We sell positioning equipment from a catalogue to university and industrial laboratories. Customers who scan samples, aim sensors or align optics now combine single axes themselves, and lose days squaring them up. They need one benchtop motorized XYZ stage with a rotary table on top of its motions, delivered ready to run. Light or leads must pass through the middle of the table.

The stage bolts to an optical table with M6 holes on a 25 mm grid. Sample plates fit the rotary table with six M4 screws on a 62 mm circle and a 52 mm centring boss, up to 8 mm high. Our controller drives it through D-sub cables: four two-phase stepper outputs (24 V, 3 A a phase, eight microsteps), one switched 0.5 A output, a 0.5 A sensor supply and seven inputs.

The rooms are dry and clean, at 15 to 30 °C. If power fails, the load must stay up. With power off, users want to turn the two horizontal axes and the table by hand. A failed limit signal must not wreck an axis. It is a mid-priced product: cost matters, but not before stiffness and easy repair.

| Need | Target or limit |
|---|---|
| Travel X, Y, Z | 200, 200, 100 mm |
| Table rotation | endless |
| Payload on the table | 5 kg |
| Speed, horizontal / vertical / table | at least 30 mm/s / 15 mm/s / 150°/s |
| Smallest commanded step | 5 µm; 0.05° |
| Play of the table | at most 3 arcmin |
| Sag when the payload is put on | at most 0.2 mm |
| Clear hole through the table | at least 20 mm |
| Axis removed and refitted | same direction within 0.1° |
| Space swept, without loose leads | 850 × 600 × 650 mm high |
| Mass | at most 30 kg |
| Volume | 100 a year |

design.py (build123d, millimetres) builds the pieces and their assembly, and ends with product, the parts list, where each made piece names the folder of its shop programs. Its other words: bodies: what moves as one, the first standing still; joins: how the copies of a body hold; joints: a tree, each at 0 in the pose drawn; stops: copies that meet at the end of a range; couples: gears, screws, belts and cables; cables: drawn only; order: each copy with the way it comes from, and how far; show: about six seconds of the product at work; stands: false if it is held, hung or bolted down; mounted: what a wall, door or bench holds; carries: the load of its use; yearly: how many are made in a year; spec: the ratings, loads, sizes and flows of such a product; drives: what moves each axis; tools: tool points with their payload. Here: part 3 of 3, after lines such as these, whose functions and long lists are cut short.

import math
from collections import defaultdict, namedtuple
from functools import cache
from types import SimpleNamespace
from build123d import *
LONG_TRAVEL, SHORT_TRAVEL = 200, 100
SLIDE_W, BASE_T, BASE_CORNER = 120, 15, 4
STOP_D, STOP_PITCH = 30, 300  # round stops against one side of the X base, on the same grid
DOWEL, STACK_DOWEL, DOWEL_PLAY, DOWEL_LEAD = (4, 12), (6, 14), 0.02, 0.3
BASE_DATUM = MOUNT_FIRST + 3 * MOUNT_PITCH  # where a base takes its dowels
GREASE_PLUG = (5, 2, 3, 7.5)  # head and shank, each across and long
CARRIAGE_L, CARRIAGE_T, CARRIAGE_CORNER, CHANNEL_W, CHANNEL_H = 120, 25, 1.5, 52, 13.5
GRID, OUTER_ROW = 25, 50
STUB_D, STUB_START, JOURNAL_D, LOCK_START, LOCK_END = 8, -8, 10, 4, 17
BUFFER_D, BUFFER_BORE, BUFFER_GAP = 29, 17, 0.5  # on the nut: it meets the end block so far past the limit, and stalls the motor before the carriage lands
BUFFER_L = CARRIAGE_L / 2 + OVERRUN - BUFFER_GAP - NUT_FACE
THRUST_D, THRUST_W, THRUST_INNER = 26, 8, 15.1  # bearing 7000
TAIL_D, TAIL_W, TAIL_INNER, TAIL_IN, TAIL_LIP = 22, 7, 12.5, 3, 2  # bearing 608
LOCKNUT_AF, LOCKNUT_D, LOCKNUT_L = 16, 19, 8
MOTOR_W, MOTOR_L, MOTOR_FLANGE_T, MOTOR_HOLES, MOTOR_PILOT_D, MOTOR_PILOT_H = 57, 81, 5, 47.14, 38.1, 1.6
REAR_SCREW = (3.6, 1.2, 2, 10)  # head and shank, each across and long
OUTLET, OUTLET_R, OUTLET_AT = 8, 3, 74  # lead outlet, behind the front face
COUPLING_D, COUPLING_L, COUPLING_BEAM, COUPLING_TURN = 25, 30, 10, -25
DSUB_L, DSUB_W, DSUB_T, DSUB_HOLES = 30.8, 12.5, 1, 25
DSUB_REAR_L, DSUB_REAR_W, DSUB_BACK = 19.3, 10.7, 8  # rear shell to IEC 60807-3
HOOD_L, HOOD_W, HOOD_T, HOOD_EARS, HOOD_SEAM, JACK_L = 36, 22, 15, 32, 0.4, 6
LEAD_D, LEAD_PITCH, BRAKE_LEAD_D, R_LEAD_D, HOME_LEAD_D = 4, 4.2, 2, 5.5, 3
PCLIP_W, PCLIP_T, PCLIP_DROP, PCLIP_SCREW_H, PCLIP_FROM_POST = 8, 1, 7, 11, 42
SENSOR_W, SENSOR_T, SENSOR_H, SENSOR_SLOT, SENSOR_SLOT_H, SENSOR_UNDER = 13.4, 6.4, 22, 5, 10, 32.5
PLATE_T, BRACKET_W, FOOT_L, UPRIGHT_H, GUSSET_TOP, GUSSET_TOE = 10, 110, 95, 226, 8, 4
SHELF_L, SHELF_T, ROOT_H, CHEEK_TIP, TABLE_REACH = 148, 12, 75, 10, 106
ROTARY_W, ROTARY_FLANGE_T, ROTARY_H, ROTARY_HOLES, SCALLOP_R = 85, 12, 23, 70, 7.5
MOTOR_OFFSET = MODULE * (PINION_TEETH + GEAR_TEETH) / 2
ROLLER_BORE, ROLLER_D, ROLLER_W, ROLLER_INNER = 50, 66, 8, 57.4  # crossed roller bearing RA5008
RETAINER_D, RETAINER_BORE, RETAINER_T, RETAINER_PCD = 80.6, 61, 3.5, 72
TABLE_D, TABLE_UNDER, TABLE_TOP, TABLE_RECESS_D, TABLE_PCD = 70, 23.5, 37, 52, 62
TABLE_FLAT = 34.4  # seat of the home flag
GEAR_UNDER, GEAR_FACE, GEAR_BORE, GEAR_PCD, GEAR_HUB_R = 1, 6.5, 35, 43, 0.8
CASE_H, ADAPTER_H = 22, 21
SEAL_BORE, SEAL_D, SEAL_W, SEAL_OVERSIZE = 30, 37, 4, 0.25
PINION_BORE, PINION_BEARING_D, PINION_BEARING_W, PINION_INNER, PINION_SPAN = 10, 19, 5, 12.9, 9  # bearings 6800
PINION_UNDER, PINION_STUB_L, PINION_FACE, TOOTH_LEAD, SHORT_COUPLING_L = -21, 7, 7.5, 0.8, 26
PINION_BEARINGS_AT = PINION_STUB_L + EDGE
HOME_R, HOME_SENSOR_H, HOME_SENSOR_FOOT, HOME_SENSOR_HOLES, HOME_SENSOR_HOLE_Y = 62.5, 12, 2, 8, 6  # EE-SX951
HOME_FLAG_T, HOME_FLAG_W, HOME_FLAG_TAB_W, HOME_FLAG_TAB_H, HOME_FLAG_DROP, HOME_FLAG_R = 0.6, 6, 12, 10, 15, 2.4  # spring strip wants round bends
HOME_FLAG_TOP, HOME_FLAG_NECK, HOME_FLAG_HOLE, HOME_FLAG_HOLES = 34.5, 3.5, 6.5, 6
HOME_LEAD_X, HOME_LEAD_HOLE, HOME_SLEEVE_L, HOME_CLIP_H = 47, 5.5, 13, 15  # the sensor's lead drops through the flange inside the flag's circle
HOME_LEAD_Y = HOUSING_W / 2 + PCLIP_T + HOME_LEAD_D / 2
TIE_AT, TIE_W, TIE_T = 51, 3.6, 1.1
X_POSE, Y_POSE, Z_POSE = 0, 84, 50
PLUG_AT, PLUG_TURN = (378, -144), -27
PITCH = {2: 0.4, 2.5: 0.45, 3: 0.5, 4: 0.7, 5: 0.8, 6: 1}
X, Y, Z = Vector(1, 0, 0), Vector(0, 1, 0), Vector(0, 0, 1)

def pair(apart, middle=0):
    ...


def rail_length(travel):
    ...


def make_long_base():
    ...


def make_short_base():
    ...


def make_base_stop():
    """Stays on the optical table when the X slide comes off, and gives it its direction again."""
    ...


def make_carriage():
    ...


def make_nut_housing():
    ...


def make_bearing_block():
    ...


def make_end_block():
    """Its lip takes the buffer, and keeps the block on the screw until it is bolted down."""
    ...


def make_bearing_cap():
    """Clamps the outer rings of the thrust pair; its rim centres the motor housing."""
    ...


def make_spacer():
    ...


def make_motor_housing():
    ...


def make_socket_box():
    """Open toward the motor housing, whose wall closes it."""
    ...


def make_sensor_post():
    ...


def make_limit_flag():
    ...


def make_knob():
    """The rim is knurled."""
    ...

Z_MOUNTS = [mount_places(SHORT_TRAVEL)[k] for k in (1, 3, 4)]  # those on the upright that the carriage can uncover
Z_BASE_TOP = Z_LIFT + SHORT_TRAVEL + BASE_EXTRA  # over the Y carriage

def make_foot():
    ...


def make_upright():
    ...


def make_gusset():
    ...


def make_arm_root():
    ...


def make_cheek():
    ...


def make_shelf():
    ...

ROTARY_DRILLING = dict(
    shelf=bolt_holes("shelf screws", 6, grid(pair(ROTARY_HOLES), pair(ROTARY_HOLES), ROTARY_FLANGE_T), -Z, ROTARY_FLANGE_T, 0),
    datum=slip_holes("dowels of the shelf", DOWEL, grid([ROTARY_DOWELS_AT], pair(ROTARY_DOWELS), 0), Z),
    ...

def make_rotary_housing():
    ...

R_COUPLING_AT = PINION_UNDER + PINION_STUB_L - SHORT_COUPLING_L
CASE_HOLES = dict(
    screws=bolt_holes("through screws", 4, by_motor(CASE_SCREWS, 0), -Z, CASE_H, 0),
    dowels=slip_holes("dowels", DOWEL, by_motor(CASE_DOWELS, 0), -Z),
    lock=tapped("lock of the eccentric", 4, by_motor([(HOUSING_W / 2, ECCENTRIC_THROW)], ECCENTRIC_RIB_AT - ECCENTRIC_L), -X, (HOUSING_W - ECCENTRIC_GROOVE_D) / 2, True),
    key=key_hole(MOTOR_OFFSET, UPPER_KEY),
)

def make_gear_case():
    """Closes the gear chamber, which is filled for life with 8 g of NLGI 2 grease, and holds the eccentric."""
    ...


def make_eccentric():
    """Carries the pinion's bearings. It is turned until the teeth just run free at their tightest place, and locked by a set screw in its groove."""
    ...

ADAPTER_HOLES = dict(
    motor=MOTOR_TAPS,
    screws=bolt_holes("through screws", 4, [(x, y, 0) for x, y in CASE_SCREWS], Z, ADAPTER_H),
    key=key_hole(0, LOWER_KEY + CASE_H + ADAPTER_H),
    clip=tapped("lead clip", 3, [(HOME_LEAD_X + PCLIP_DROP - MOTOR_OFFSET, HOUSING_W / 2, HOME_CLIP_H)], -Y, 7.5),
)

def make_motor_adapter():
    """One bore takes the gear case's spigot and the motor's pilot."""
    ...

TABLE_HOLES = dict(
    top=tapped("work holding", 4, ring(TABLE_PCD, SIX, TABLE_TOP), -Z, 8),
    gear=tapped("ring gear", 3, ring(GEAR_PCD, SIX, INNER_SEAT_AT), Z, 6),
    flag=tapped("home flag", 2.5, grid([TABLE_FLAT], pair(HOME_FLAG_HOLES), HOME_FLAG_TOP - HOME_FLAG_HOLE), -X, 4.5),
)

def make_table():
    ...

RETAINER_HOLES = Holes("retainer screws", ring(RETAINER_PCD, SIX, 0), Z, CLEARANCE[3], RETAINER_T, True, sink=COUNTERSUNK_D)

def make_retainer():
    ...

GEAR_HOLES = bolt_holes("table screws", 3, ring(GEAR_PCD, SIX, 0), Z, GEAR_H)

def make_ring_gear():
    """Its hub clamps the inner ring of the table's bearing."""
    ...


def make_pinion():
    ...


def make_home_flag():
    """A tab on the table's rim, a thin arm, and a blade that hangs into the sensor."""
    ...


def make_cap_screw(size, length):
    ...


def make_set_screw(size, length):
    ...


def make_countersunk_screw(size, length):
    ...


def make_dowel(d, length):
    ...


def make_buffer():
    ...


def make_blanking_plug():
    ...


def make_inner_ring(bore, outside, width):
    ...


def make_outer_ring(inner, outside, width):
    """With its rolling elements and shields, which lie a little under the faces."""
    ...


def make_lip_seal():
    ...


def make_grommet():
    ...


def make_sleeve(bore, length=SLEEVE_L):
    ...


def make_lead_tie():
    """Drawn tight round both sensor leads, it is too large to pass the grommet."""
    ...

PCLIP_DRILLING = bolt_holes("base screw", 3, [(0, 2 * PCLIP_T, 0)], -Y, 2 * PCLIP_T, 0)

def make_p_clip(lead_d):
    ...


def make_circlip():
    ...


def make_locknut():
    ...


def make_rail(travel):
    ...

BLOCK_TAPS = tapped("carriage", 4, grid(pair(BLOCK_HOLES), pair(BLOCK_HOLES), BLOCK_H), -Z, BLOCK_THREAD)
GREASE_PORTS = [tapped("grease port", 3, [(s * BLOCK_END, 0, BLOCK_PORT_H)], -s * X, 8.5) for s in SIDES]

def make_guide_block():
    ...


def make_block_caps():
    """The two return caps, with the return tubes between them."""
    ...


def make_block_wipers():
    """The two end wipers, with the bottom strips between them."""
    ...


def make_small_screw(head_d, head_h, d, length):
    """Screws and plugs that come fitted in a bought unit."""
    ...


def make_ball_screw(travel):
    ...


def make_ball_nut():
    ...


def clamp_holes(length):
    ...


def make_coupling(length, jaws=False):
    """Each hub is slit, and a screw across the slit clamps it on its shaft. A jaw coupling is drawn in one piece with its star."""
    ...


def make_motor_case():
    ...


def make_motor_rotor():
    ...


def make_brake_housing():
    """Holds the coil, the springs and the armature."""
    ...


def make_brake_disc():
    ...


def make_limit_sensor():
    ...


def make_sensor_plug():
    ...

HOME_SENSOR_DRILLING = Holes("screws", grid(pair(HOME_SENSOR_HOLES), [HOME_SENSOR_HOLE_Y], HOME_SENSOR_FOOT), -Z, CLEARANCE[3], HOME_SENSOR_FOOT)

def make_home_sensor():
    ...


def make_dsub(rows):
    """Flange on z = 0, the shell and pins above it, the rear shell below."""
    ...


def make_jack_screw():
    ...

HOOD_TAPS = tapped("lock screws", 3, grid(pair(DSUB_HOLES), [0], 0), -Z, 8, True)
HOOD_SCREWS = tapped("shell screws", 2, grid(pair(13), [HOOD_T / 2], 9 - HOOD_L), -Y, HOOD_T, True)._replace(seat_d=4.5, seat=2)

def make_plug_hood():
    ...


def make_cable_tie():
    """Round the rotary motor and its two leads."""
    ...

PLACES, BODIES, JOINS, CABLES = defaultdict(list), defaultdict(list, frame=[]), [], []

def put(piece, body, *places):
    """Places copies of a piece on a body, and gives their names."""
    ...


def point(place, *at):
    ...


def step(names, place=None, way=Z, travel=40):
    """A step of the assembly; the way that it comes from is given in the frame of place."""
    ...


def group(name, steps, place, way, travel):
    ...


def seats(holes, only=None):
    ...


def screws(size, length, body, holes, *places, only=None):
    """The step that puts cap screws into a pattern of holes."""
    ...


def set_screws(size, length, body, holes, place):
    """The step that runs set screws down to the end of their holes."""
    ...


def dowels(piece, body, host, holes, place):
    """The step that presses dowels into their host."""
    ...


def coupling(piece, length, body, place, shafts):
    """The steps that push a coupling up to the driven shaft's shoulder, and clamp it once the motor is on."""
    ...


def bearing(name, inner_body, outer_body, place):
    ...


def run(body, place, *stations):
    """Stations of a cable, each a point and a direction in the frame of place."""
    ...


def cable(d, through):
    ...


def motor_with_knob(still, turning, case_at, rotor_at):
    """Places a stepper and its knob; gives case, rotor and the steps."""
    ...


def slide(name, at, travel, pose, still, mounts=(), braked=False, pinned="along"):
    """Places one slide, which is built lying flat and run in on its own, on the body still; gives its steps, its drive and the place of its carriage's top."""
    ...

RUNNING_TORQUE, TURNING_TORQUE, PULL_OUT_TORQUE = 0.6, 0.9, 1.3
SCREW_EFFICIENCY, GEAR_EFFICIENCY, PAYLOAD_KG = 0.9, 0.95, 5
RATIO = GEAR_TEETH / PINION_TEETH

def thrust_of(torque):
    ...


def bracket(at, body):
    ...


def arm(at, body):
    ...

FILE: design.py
def rotary(at, still):
    """Places the rotary unit; gives its steps, joints, gearing and drive."""
    retainer_at, gear_at = at * Pos(0, 0, ROTARY_FLANGE_T - RETAINER_T), at * Pos(0, 0, GEAR_UNDER)
    motor_at = at * Pos(MOTOR_OFFSET, 0, -CASE_H - ADAPTER_H)
    pinion_at = at * Pos(MOTOR_OFFSET, 0, PINION_UNDER)
    sensor_at, flag_at = at * Pos(HOME_R, 0, ROTARY_FLANGE_T), at * Pos(TABLE_FLAT, 0, HOME_FLAG_TOP)
    housing, case, seal = put("Rotary housing", still, at), put("Gear case", still, at), put("Lip seal", still, at * Pos(0, 0, -SEAL_W))
    gear, pinion = put("Ring gear", "table", gear_at), put("Pinion", "pinion", pinion_at)
    eccentric_at, clip_at = pinion_at * Pos(0, 0, PINION_BEARINGS_AT), motor_at * Pos(ADAPTER_HOLES["clip"].at[0]) * Rot(0, 90, 0)
    lower, upper = (bearing("Pinion bearing", "pinion", still, eccentric_at * Pos(0, 0, z)) for z in (0, PINION_SPAN))
    motor, motor_steps = motor_with_knob(still, "pinion", motor_at * Rot(0, 0, 90), motor_at)
    fit_coupling, clamp_coupling = coupling("Short coupling", SHORT_COUPLING_L, "pinion", at * Pos(MOTOR_OFFSET, 0, R_COUPLING_AT) * Rot(0, 0, 180), [motor[1], *pinion])
    adapter, tie = put("Motor adapter", still, motor_at), put("Cable tie", still, motor_at * Pos(0, 0, -TIE_AT) * Rot(0, 0, 90))
    plugs = put("Blanking plug", still, at * seats(CASE_HOLES["key"])[0], motor_at * seats(ADAPTER_HOLES["key"])[0])
    sleeve = put("Home lead sleeve", still, at * Pos(HOME_LEAD_X, HOME_LEAD_Y, HOME_SLEEVE_L / 2))
    JOINS.extend([*pressed, "press"] for pressed in (seal + case, sleeve + housing, *zip(plugs, case + adapter), lower[:1] + pinion, upper[:1] + pinion))
    JOINS.append([*tie, motor[0], "tie"])
    unit = [
        step(housing),
        dowels("Dowel", still, housing, ROTARY_DRILLING["dowels"], at),
        step(bearing("Table bearing", "table", still, at * Pos(0, 0, ROTARY_FLANGE_T)), at, -Z),
        step(put("Retainer", still, retainer_at), at, -Z),
        step(put("Countersunk screw M3x10", still, *[retainer_at * Plane(p, z_dir=-Z).location for p in RETAINER_HOLES.at]), at, -Z),
        step(put("Table", "table", at), at),
        step(gear, at, -Z),
        screws(3, 12, "table", GEAR_HOLES, gear_at),
        *group("gear case", [step(case), step(seal, at)], at, -Z, 30),
        step(adapter, at, -Z),
        screws(4, 45, still, ADAPTER_HOLES["screws"], motor_at),
        # The pinion enters the closed case with the eccentric backed off, and is turned by its stub until the teeth slide in
        *group("pinion shaft", [step(pinion), step(upper, at, -Z), step(put("Eccentric", still, eccentric_at), at, -Z), step(lower, at, -Z)], at, -Z, 60),
        set_screws(4, 12, still, CASE_HOLES["lock"], at),
        fit_coupling,
        *motor_steps,
        clamp_coupling,
        step(plugs, at, X),
        step(sleeve, at),
        step(put("Home sensor", still, sensor_at), at),
        screws(3, 8, still, HOME_SENSOR_DRILLING, sensor_at),
        step(put("Home lead clip", still, clip_at), at, Y),
        screws(3, 8, still, PCLIP_DRILLING, clip_at),
        step(put("Home flag", "table", flag_at), at),
        screws(2.5, 4, "table", TABLE_HOLES["flag"], at * Pos(HOME_FLAG_T, 0, 0)),
    ]
    steps = [
        {"group": "rotary unit", "steps": unit},
        {"put": ["@rotary unit"], "path": [[0, 0, SHELF_T], [SHELF_L, 0, 0]]},  # in through the fork, then down into the bore
        screws(6, 20, still, ROTARY_DRILLING["shelf"], at),
        {"put": tie, "in_place": "tied"},
    ]
    return SimpleNamespace(
        steps=steps,
        joints=[{"name": "r", "type": "hinge", "on": still, "moves": "table", "at": point(at, 0, 0, TABLE_TOP), "axis": [0, 0, 1]},
                {"name": "pinion", "type": "hinge", "on": still, "moves": "pinion", "at": point(at, MOTOR_OFFSET, 0, 0), "axis": [0, 0, 1]}],
        couple={"follows": "pinion", "drive": "r", "ratio": -RATIO, "between": pinion + gear},
        drive={"joint": "r", "by": motor, "rated": round(TURNING_TORQUE * RATIO * GEAR_EFFICIENCY, 1), "peak": round(PULL_OUT_TORQUE * RATIO * GEAR_EFFICIENCY, 1), "speed": 180, "brake": False},
    )


def rotary_leads(at, hung):
    """The motor's and the sensor's lead pass under the tie and hang down to one plug on the bench, with slack for the farthest corner of the travels."""
    plug_at = Pos(*PLUG_AT, HOOD_T / 2) * Rot(0, 0, PLUG_TURN) * Rot(90, 0, 0)
    motor_at, bench, back = at * Pos(MOTOR_OFFSET, 0, -CASE_H - ADAPTER_H), Location(), (MOTOR_W + OUTLET) / 2
    plug = put("Plug hood", "frame", plug_at) + put("Plug insert", "frame", plug_at)
    plug += put("Plug lock screw", "frame", *[plug_at * Pos(x, 0, DSUB_T) for x in pair(DSUB_HOLES)])
    plug += put("Plug shell screw", "frame", *[plug_at * seat for seat in seats(HOOD_SCREWS)])
    cable(R_LEAD_D, run(hung, motor_at, ((0, back, OUTLET / 2 - OUTLET_AT), Z), ((0, back, -TIE_AT), Z), ((20, back + 5, 20 - TIE_AT), X), ((43, back + 10, -TIE_AT), (0.3, 0.3, -1)))
          + run(hung, bench, ((458, 75, 110), (0.5, 0.1, -1)))
          + run("frame", bench, ((489, 45, 37), (0.2, -1, -1)), ((484, -2, 9), (-0.4, -1, -0.3)), ((450, -54, 4), (-1, -1.1, 0)))
          + run("frame", plug_at, *[((-HOME_LEAD_D / 2, 0, -z), Z) for z in (HOOD_L, DSUB_BACK)]))
    # The sensor's lead stays inside the flag's circle, drops through the flange and is clipped below it
    flat, beside, clip = ROTARY_FLANGE_T + 2, ROTARY_W / 2 + 3, HOME_CLIP_H - CASE_H - ADAPTER_H
    cable(HOME_LEAD_D, run(hung, at, ((HOME_R - SENSOR_W / 2, 0, flat), -X), ((beside, 11, flat + 4), (0, 1, 0.5)), ((beside + 1, 22, flat + 8), Y),
                           *[((HOME_LEAD_X, HOME_LEAD_Y, z), -Z) for z in (HOME_SLEEVE_L, 0, clip - PCLIP_W / 2)])
          + run(hung, motor_at, ((10, back - 2, 10 - TIE_AT), -Z), ((10, back - 2, -TIE_AT), -Z))
          + run(hung, bench, ((408, 33, 158), (0.7, 0.5, -1)), ((455, 67, 111), (1, 0.4, -0.7)), ((521, 75, 81), (1, -0.1, -0.3)))
          + run("frame", bench, ((574, 53, 66), (1, -1, -0.6)), ((577, 10, 34), (-0.5, -1, -0.8)), ((523, -40, 8), (-1, -0.6, -0.2)), ((451, -77, 8), (-1, -0.4, 0)))
          + run("frame", plug_at, *[((R_LEAD_D / 2, 0, -z), Z) for z in (HOOD_L, DSUB_BACK)]))
    return [step(plug, bench)]


x_slide = slide("x", Location(), LONG_TRAVEL, X_POSE, "frame")
stop_steps = [step(put("Base stop", "frame", *[Pos(x, -(SLIDE_W + STOP_D) / 2, 0) for x in pair(STOP_PITCH, BASE_DATUM)]), Location(), -Y)]
y_slide = slide("y", x_slide.top * Rot(0, 0, 90) * Pos(-BASE_DATUM, 0, 0), LONG_TRAVEL, Y_POSE, "x carriage", pair(2 * OUTER_ROW, BASE_DATUM))
column_at = Pos(y_slide.top.position + X * SLIDE_W / 2)
bracket_steps = bracket(column_at * Pos(-FOOT_L, 0, 0), "y carriage")
z_slide = slide("z", column_at * Plane((0, 0, Z_BASE_TOP), x_dir=-Z, z_dir=X).location, SHORT_TRAVEL, Z_POSE, "y carriage", Z_MOUNTS, braked=True, pinned="across")
arm_at = Pos(z_slide.top.position - Z * CARRIAGE_L / 2)
arm_steps = arm(arm_at, "z carriage")
table_at = arm_at * Pos(TABLE_REACH, 0, ROOT_H + SHELF_T)
r_axis = rotary(table_at, "z carriage")
plug_steps = rotary_leads(table_at, "z carriage")
AXES = x_slide, y_slide, z_slide, r_axis

if __name__ == "__main__":
    assembly = Compound(children=[
        *[place * make_long_base() for place in PLACES["Long base"]],  # Long base
        *[place * make_short_base() for place in PLACES["Short base"]],  # Short base
        *[place * make_carriage() for place in PLACES["Carriage"]],  # Carriage
        *[place * make_nut_housing() for place in PLACES["Nut housing"]],  # Nut housing
        *[place * make_bearing_block() for place in PLACES["Bearing block"]],  # Bearing block
        *[place * make_end_block() for place in PLACES["End block"]],  # End block
        *[place * make_bearing_cap() for place in PLACES["Bearing cap"]],  # Bearing cap
        *[place * make_spacer() for place in PLACES["Spacer"]],  # Spacer
        *[place * make_motor_housing() for place in PLACES["Motor housing"]],  # Motor housing
        *[place * make_socket_box() for place in PLACES["Socket box"]],  # Socket box
        *[place * make_sensor_post() for place in PLACES["Sensor post"]],  # Sensor post
        *[place * make_limit_flag() for place in PLACES["Limit flag"]],  # Limit flag
        *[place * make_knob() for place in PLACES["Knob"]],  # Knob
        *[place * make_foot() for place in PLACES["Foot"]],  # Foot
        *[place * make_upright() for place in PLACES["Upright"]],  # Upright
        *[place * make_gusset() for place in PLACES["Gusset"]],  # Gusset
        *[place * make_arm_root() for place in PLACES["Arm root"]],  # Arm root
        *[place * make_cheek() for place in PLACES["Cheek"]],  # Cheek
        *[place * make_shelf() for place in PLACES["Shelf"]],  # Shelf
        *[place * make_rotary_housing() for place in PLACES["Rotary housing"]],  # Rotary housing
        *[place * make_gear_case() for place in PLACES["Gear case"]],  # Gear case
        *[place * make_motor_adapter() for place in PLACES["Motor adapter"]],  # Motor adapter
        *[place * make_table() for place in PLACES["Table"]],  # Table
        *[place * make_retainer() for place in PLACES["Retainer"]],  # Retainer
        *[place * make_ring_gear() for place in PLACES["Ring gear"]],  # Ring gear
        *[place * make_pinion() for place in PLACES["Pinion"]],  # Pinion
        *[place * make_eccentric() for place in PLACES["Eccentric"]],  # Eccentric
        *[place * make_home_flag() for place in PLACES["Home flag"]],  # Home flag
        *[place * make_base_stop() for place in PLACES["Base stop"]],  # Base stop
        *[place * make_rail(LONG_TRAVEL) for place in PLACES["Long rail"]],  # Long rail
        *[place * make_rail(SHORT_TRAVEL) for place in PLACES["Short rail"]],  # Short rail
        *[place * make_guide_block() for place in PLACES["Guide block"]],  # Guide block
        *[place * make_block_caps() for place in PLACES["Block caps"]],  # Block caps
        *[place * make_block_wipers() for place in PLACES["Block wipers"]],  # Block wipers
        *[place * make_small_screw(*GREASE_PLUG) for place in PLACES["Grease plug"]],  # Grease plug
        *[place * make_ball_screw(LONG_TRAVEL) for place in PLACES["Long ball screw"]],  # Long ball screw
        *[place * make_ball_screw(SHORT_TRAVEL) for place in PLACES["Short ball screw"]],  # Short ball screw
        *[place * make_ball_nut() for place in PLACES["Long screw ball nut"]],  # Long screw ball nut
        *[place * make_ball_nut() for place in PLACES["Short screw ball nut"]],  # Short screw ball nut
        *[place * make_locknut() for place in PLACES["Locknut"]],  # Locknut
        *[place * make_grommet() for place in PLACES["Grommet"]],  # Grommet
        *[place * make_sleeve(LEAD_D) for place in PLACES["Motor lead sleeve"]],  # Motor lead sleeve
        *[place * make_sleeve(BRAKE_LEAD_D) for place in PLACES["Brake lead sleeve"]],  # Brake lead sleeve
        *[place * make_sleeve(HOME_LEAD_D, HOME_SLEEVE_L) for place in PLACES["Home lead sleeve"]],  # Home lead sleeve
        *[place * make_lead_tie() for place in PLACES["Lead tie"]],  # Lead tie
        *[place * make_p_clip(LEAD_D) for place in PLACES["P-clip"]],  # P-clip
        *[place * make_p_clip(HOME_LEAD_D) for place in PLACES["Home lead clip"]],  # Home lead clip
        *[place * make_circlip() for place in PLACES["Circlip"]],  # Circlip
        *[place * make_inner_ring(JOURNAL_D, THRUST_INNER, THRUST_W) for place in PLACES["Thrust bearing inner ring"]],  # Thrust bearing inner ring
        *[place * make_outer_ring(THRUST_INNER, THRUST_D, THRUST_W) for place in PLACES["Thrust bearing outer ring"]],  # Thrust bearing outer ring
        *[place * make_inner_ring(STUB_D, TAIL_INNER, TAIL_W) for place in PLACES["Tail bearing inner ring"]],  # Tail bearing inner ring
        *[place * make_outer_ring(TAIL_INNER, TAIL_D, TAIL_W) for place in PLACES["Tail bearing outer ring"]],  # Tail bearing outer ring
        *[place * make_inner_ring(PINION_BORE, PINION_INNER, PINION_BEARING_W) for place in PLACES["Pinion bearing inner ring"]],  # Pinion bearing inner ring
        *[place * make_outer_ring(PINION_INNER, PINION_BEARING_D, PINION_BEARING_W) for place in PLACES["Pinion bearing outer ring"]],  # Pinion bearing outer ring
        *[place * make_inner_ring(ROLLER_BORE, ROLLER_INNER, ROLLER_W) for place in PLACES["Table bearing inner ring"]],  # Table bearing inner ring
        *[place * make_outer_ring(ROLLER_INNER, ROLLER_D, ROLLER_W) for place in PLACES["Table bearing outer ring"]],  # Table bearing outer ring
        *[place * make_lip_seal() for place in PLACES["Lip seal"]],  # Lip seal
        *[place * make_blanking_plug() for place in PLACES["Blanking plug"]],  # Blanking plug
        *[place * make_buffer() for place in PLACES["Buffer"]],  # Buffer
        *[place * make_coupling(COUPLING_L) for place in PLACES["Coupling"]],  # Coupling
        *[place * make_coupling(COUPLING_L, True) for place in PLACES["Jaw coupling"]],  # Jaw coupling
        *[place * make_coupling(SHORT_COUPLING_L) for place in PLACES["Short coupling"]],  # Short coupling

        *[place * make_cap_screw(3, 10) for place in PLACES["Clamp screw"]],  # Clamp screw
        *[place * make_motor_case() for place in PLACES["Motor case"]],  # Motor case
        *[place * make_motor_rotor() for place in PLACES["Motor rotor"]],  # Motor rotor
        *[place * make_small_screw(*REAR_SCREW) for place in PLACES["Motor rear screw"]],  # Motor rear screw
        *[place * make_motor_case() for place in PLACES["Z motor case"]],  # Z motor case
        *[place * make_motor_rotor() for place in PLACES["Z motor rotor"]],  # Z motor rotor
        *[place * make_brake_housing() for place in PLACES["Brake housing"]],  # Brake housing
        *[place * make_brake_disc() for place in PLACES["Brake disc"]],  # Brake disc
        *[place * make_small_screw(*REAR_SCREW) for place in PLACES["Brake screw"]],  # Brake screw
        *[place * make_limit_sensor() for place in PLACES["Limit sensor"]],  # Limit sensor
        *[place * make_sensor_plug() for place in PLACES["Sensor plug"]],  # Sensor plug
        *[place * make_home_sensor() for place in PLACES["Home sensor"]],  # Home sensor
        *[place * make_dsub((5, 4)) for place in PLACES["Socket 9"]],  # Socket 9
        *[place * make_dsub((5, 5, 5)) for place in PLACES["Socket 15"]],  # Socket 15
        *[place * make_jack_screw() for place in PLACES["Jack screw"]],  # Jack screw
        *[place * make_plug_hood() for place in PLACES["Plug hood"]],  # Plug hood
        *[place * make_dsub((5, 4)) for place in PLACES["Plug insert"]],  # Plug insert
        *[place * make_jack_screw() for place in PLACES["Plug lock screw"]],  # Plug lock screw
        *[place * make_small_screw(*REAR_SCREW) for place in PLACES["Plug shell screw"]],  # Plug shell screw
        *[place * make_cable_tie() for place in PLACES["Cable tie"]],  # Cable tie
        *[place * make_dowel(*DOWEL) for place in PLACES["Dowel"]],  # Dowel
        *[place * make_dowel(*STACK_DOWEL) for place in PLACES["Stack dowel"]],  # Stack dowel
        *[place * make_cap_screw(2.5, 4) for place in PLACES["Screw M2.5x4"]],  # Screw M2.5x4
        *[place * make_cap_screw(3, 8) for place in PLACES["Screw M3x8"]],  # Screw M3x8
        *[place * make_cap_screw(3, 10) for place in PLACES["Screw M3x10"]],  # Screw M3x10
        *[place * make_cap_screw(3, 12) for place in PLACES["Screw M3x12"]],  # Screw M3x12
        *[place * make_cap_screw(3, 16) for place in PLACES["Screw M3x16"]],  # Screw M3x16
        *[place * make_cap_screw(3, 20) for place in PLACES["Screw M3x20"]],  # Screw M3x20
        *[place * make_cap_screw(4, 12) for place in PLACES["Screw M4x12"]],  # Screw M4x12
        *[place * make_cap_screw(4, 16) for place in PLACES["Screw M4x16"]],  # Screw M4x16
        *[place * make_cap_screw(4, 25) for place in PLACES["Screw M4x25"]],  # Screw M4x25
        *[place * make_cap_screw(4, 45) for place in PLACES["Screw M4x45"]],  # Screw M4x45
        *[place * make_cap_screw(5, 16) for place in PLACES["Screw M5x16"]],  # Screw M5x16
        *[place * make_cap_screw(5, 20) for place in PLACES["Screw M5x20"]],  # Screw M5x20
        *[place * make_cap_screw(5, 35) for place in PLACES["Screw M5x35"]],  # Screw M5x35
        *[place * make_cap_screw(6, 14) for place in PLACES["Screw M6x14"]],  # Screw M6x14
        *[place * make_cap_screw(6, 16) for place in PLACES["Screw M6x16"]],  # Screw M6x16
        *[place * make_cap_screw(6, 20) for place in PLACES["Screw M6x20"]],  # Screw M6x20
        *[place * make_set_screw(3, 4) for place in PLACES["Set screw M3x4"]],  # Set screw M3x4
        *[place * make_set_screw(4, 12) for place in PLACES["Set screw M4x12"]],  # Set screw M4x12
        *[place * make_countersunk_screw(3, 10) for place in PLACES["Countersunk screw M3x10"]],  # Countersunk screw M3x10
    ])


def made(folder, material="aluminium 6061-T6", finish="black anodised"):
    return {"folder": folder, "material": material, "finish": finish}


def bought(name, material, finish, grams, **more):
    return {"bought": name, "material": material, "finish": finish, "grams": grams, **more}


def threads(holes):
    return [{"male": False, "d": holes.tap, "pitch": PITCH[holes.tap], "from": p, "to": tuple(Vector(p) + holes.way * holes.thread)} for p in holes.at]


def thread(male, d, pitch, start, end):
    return [{"male": male, "d": d, "pitch": pitch, "from": [0, 0, start], "to": [0, 0, end]}]


STEPPER = "stepper motor NEMA 23, 57 x 81, two-phase 1.8 deg, 24 V 3 A, 1.9 N m, double shaft 8 mm"
BRAKE_STEPPER = "stepper motor NEMA 23, 57 x 81, two-phase 1.8 deg, 24 V 3 A, 1.9 N m, with spring-applied brake 24 V 5 W 2 N m"
GUIDE = "linear guide block, size 15, square, 34 wide and 58 long, light preload"
LONG_SCREW, SHORT_SCREW = (f"ball screw set SFS1605 C7, lead 5, with preloaded flanged nut, ends machined to order, travel {travel}" for travel in (LONG_TRAVEL, SHORT_TRAVEL))
THRUST_BEARING = "angular contact ball bearing 7000 10x26x8, sealed, matched pair"
TAIL_BEARING = "deep groove ball bearing 608-2RS 8x22x7, sealed"
PINION_BEARING = "deep groove ball bearing 6800-2RS 10x19x5, sealed"
TABLE_BEARING = "crossed roller bearing RA5008UU 50x66x8"
LIMIT_SENSOR = "slot photo sensor EE-SX672, 24 V 35 mA, with plug EE-1006"
PLUG = "D-sub plug, 9 pins 5 A, with hood"

product = {
    "name": "Motorized XYZ stage with rotary table",
    "yearly": 100,
    "pieces": {
        **{name: made(name.lower().replace(" ", "_")) for name in (
            "Long base", "Short base", "Carriage", "Bearing block", "End block", "Bearing cap", "Motor housing", "Socket box", "Sensor post", "Limit flag", "Knob",
            "Foot", "Upright", "Gusset", "Arm root", "Cheek", "Shelf", "Rotary housing", "Gear case", "Motor adapter", "Base stop")},
        "Nut housing": made("nut_housing", finish="aluminium"),
        "Spacer": made("spacer", "free-cutting steel 11SMnPb30", "blackened steel"),
        "Table": made("table", "stainless steel 303", "stainless steel"),
        "Ring gear": made("ring_gear", "alloy steel 42CrMo4", "steel"),
        "Pinion": made("pinion", "alloy steel 42CrMo4", "steel"),
        "Retainer": made("retainer", "alloy steel 42CrMo4", "steel"),
        "Eccentric": made("eccentric", "free-cutting steel 11SMnPb30", "blackened steel"),
        "Home flag": made("home_flag", "stainless spring steel 301", "stainless steel"),
        "Long rail": bought(f"linear guide rail, size 15, {rail_length(LONG_TRAVEL)} long", "hardened steel", "steel", 470),
        "Short rail": bought(f"linear guide rail, size 15, {rail_length(SHORT_TRAVEL)} long", "hardened steel", "steel", 325),
        "Guide block": bought(GUIDE, "hardened steel", "#55565a paint", 160, threads=threads(BLOCK_TAPS)),
        "Block caps": bought(GUIDE, "acetal (POM)", "#10954a plastic", 14, threads=[t for port in GREASE_PORTS for t in threads(port)]),
        "Block wipers": bought(GUIDE, "rubber NBR", "black rubber", 4),
        "Grease plug": bought(GUIDE, "steel", "zinc steel", 0.6, threads=thread(True, 3, PITCH[3], 0, -GREASE_PLUG[3])),
        "Long ball screw": bought(LONG_SCREW, "hardened steel", "steel", 420, threads=thread(True, JOURNAL_D, 1, LOCK_START, LOCK_END)),
        "Long screw ball nut": bought(LONG_SCREW, "hardened steel", "steel", 190),
        "Short ball screw": bought(SHORT_SCREW, "hardened steel", "steel", 300, threads=thread(True, JOURNAL_D, 1, LOCK_START, LOCK_END)),
        "Short screw ball nut": bought(SHORT_SCREW, "hardened steel", "steel", 190),
        "Locknut": bought("bearing locknut RN10, M10x1, with its locking screw on a brass pad", "steel", "blackened steel", 10, threads=thread(False, JOURNAL_D, 1, 0, LOCKNUT_L)),
        "Grommet": bought("cable grommet for a 12 mm hole in a 3 mm wall", "rubber CR", "black rubber", 0.6),
        "Motor lead sleeve": bought("silicone sleeve 4 x 6, cut 8 long", "silicone rubber", "black rubber", 0.15),
        "Brake lead sleeve": bought("silicone sleeve 2 x 6, cut 8 long", "silicone rubber", "black rubber", 0.24),
        "Home lead sleeve": bought("silicone sleeve 3 x 6, cut 13 long, as a grommet", "silicone rubber", "black rubber", 0.3),
        "Lead tie": bought("cable tie 2.5 x 100, trimmed", "PA6", "black plastic", 0.13, flexible=True),
        "P-clip": bought("nylon P-clip for a 4 mm lead, M3", "PA6", "black plastic", 0.25),
        "Home lead clip": bought("nylon P-clip for a 3 mm lead, M3", "PA6", "black plastic", 0.22),
        "Circlip": bought("circlip DIN 471 8x0.8", "spring steel", "blackened steel", 0.3, flexible=True),
        "Thrust bearing inner ring": bought(THRUST_BEARING, "bearing steel 100Cr6", "steel", 6),
        "Thrust bearing outer ring": bought(THRUST_BEARING, "bearing steel 100Cr6", "steel", 13),
        "Tail bearing inner ring": bought(TAIL_BEARING, "bearing steel 100Cr6", "steel", 4),
        "Tail bearing outer ring": bought(TAIL_BEARING, "bearing steel 100Cr6", "steel", 8),
        "Pinion bearing inner ring": bought(PINION_BEARING, "bearing steel 100Cr6", "steel", 2),
        "Pinion bearing outer ring": bought(PINION_BEARING, "bearing steel 100Cr6", "steel", 3.5),
        "Table bearing inner ring": bought(TABLE_BEARING, "bearing steel 100Cr6", "steel", 35),
        "Table bearing outer ring": bought(TABLE_BEARING, "bearing steel 100Cr6", "steel", 45),
        "Lip seal": bought("shaft lip seal G 30x37x4", "rubber NBR", "black rubber", 3),
        "Blanking plug": bought("blanking plug for a 6 mm hole", "rubber NBR", "black rubber", 0.25),
        "Buffer": bought(f"polyurethane buffer tube, 95 Shore A, {BUFFER_BORE} x {BUFFER_D}, cut {BUFFER_L:g} long", "polyurethane rubber", "black rubber", 18),
        "Coupling": bought("helical beam coupling D25 L30, clamp hubs, bores 8 and 8, 3.7 N m", "aluminium 7075-T6", "aluminium", 30, threads=threads(clamp_holes(COUPLING_L)["taps"])),
        "Jaw coupling": bought("jaw coupling D25 L30, clamp hubs, bores 8 and 8, at least 3.7 N m, plastic star with a hole that passes 8 mm shafts", "aluminium 7075-T6", "aluminium", 30,
                               threads=threads(clamp_holes(COUPLING_L)["taps"])),
        "Short coupling": bought("helical beam coupling D25 L26, clamp hubs, bores 8 and 8, 3.7 N m, takes 0.2 mm of offset", "aluminium 7075-T6", "aluminium", 26,
                                 threads=threads(clamp_holes(SHORT_COUPLING_L)["taps"])),
        "Motor case": bought(STEPPER, "steel", "#262626 paint", 780),
        "Motor rotor": bought(STEPPER, "steel", "steel", 300),
        "Motor rear screw": bought(STEPPER, "steel", "zinc steel", 0.3),
        "Z motor case": bought(BRAKE_STEPPER, "steel", "#262626 paint", 780),
        "Z motor rotor": bought(BRAKE_STEPPER, "steel", "steel", 300),
        "Brake housing": bought(BRAKE_STEPPER, "steel", "#262626 paint", 330),
        "Brake disc": bought(BRAKE_STEPPER, "steel", "steel", 20),
        "Brake screw": bought(BRAKE_STEPPER, "steel", "zinc steel", 0.3),
        "Limit sensor": bought(LIMIT_SENSOR, "PBT-GF30", "black plastic", 3),
        "Sensor plug": bought(LIMIT_SENSOR, "PBT-GF30", "black plastic", 1),
        "Home sensor": bought("slot photo sensor EE-SX951, 24 V 15 mA, with lead", "PBT-GF30", "black plastic", 2),
        "Socket 9": bought("D-sub panel connector, 9 pins 5 A, solder cups", "steel", "brass", 7),
        "Socket 15": bought("D-sub panel connector, shell E, 15 pins 3 A, solder cups", "steel", "brass", 8),
        "Jack screw": bought("D-sub jack screw M3x6", "brass", "brass", 1, threads=thread(True, 3, PITCH[3], 0, -JACK_L)),
        "Plug hood": bought(PLUG, "ABS", "#9da3a6 plastic", 12, threads=threads(HOOD_TAPS) + threads(HOOD_SCREWS)),
        "Plug insert": bought(PLUG, "steel", "zinc steel", 7),
        "Plug lock screw": bought(PLUG, "steel", "zinc steel", 1, threads=thread(True, 3, PITCH[3], 0, -JACK_L)),
        "Plug shell screw": bought(PLUG, "steel", "zinc steel", 0.3, threads=thread(True, 2, PITCH[2], 0, -REAR_SCREW[3])),
        "Cable tie": bought("cable tie 3.6 x 250", "PA6", "white plastic", 1, flexible=True),
        "Dowel": {"bought": "ISO2338 {}x{}".format(*DOWEL)},
        "Stack dowel": {"bought": "ISO2338 {}x{}".format(*STACK_DOWEL)},
        "Clamp screw": {"bought": "ISO4762 M3x10", "finish": "blackened steel"},
        **{name: {"bought": name.replace(kind, standard), "finish": "stainless steel"} for name in PLACES
           for kind, standard in (("Screw", "ISO4762"), ("Set screw", "ISO4026"), ("Countersunk screw", "ISO10642")) if name.startswith(kind + " M")},
    },
    "bodies": BODIES,
    "joins": JOINS,  # the set screws and the screws of the couplings, the retainer, the ring gear and the home flag also get removable threadlocker
    "joints": [joint for axis in AXES for joint in axis.joints],
    "stops": x_slide.stops + y_slide.stops + z_slide.stops,
    "couples": [axis.couple for axis in AXES],
    "drives": [axis.drive for axis in AXES],
    "tools": [{"on": "Table-1", "at": point(table_at, 0, 0, TABLE_TOP), "payload_kg": PAYLOAD_KG}],
    # The controller stands in a box of its own and reaches each axis by one D-sub cable. Its rails, each with its own fuse:
    #   drives, 24 V 10 A: four two-phase chopper drivers, 3 A peak a phase
    #   brake, 24 V 0.5 A: one switched output, on only while the Z driver holds and reports no open phase
    #   sensors, 24 V 0.5 A: seven NPN inputs, closed while the slot is clear, so that a broken lead stops the axis
    # The controller's stop button cuts the drive rail and the brake rail together.
    # X, Y motor: 4 x 0.34 mm2 lead to pins 1 to 4 of the slide's socket.
    # X, Y limit sensors: a 4-core lead each, to pins 5 (24 V, and L for light-on), 6 (0 V) and 7 or 8 (signal).
    # Z motor: the same lead, each core to two pins of the Z socket (1 + 2, 3 + 4, 6 + 7, 8 + 9), so that a 3 A pin carries 1.5 A.
    # Z limit sensors: to pins 5 (24 V and L), 10 (0 V) and 11 or 12 (signal). Z brake: its own pair, to pins 14 and 15.
    # R motor: 4 x 0.5 mm2 lead to pins 1 to 4 of the plug. R home sensor: supply and light-on output to its pins 5, 6 and 9.
    "cables": CABLES,
    "order": x_slide.steps + y_slide.steps + bracket_steps + z_slide.steps + arm_steps + r_axis.steps + stop_steps + plug_steps,
    "show": [
        {"move": {"x": 150, "z": 40}, "seconds": 1.5},
        {"move": {"y": 90, "r": 180}, "seconds": 1.5},
        {"move": {"y": -60, "z": -30, "r": 360}, "seconds": 1.5},
        {"move": {"x": 0, "y": 0, "z": 0}, "seconds": 1.5},
    ],
    "carries": [{"on": ["Table-1"], "newtons": 10 * PAYLOAD_KG}],
    "stands": False,
    "mounted": ["Long base-1", "Base stop-1", "Base stop-2"],  # bolted to an optical table
    "spec": {
        "size": [540, 520, 577],
        "grams": 25000,
        "volts": 24,
        "loads": [*[{"joint": name, "newtons": thrust_of(PULL_OUT_TORQUE)} for name in "xyz"], {"joint": "r", "newton_metres": r_axis.drive["peak"]}],  # each motor stalled
    },
}
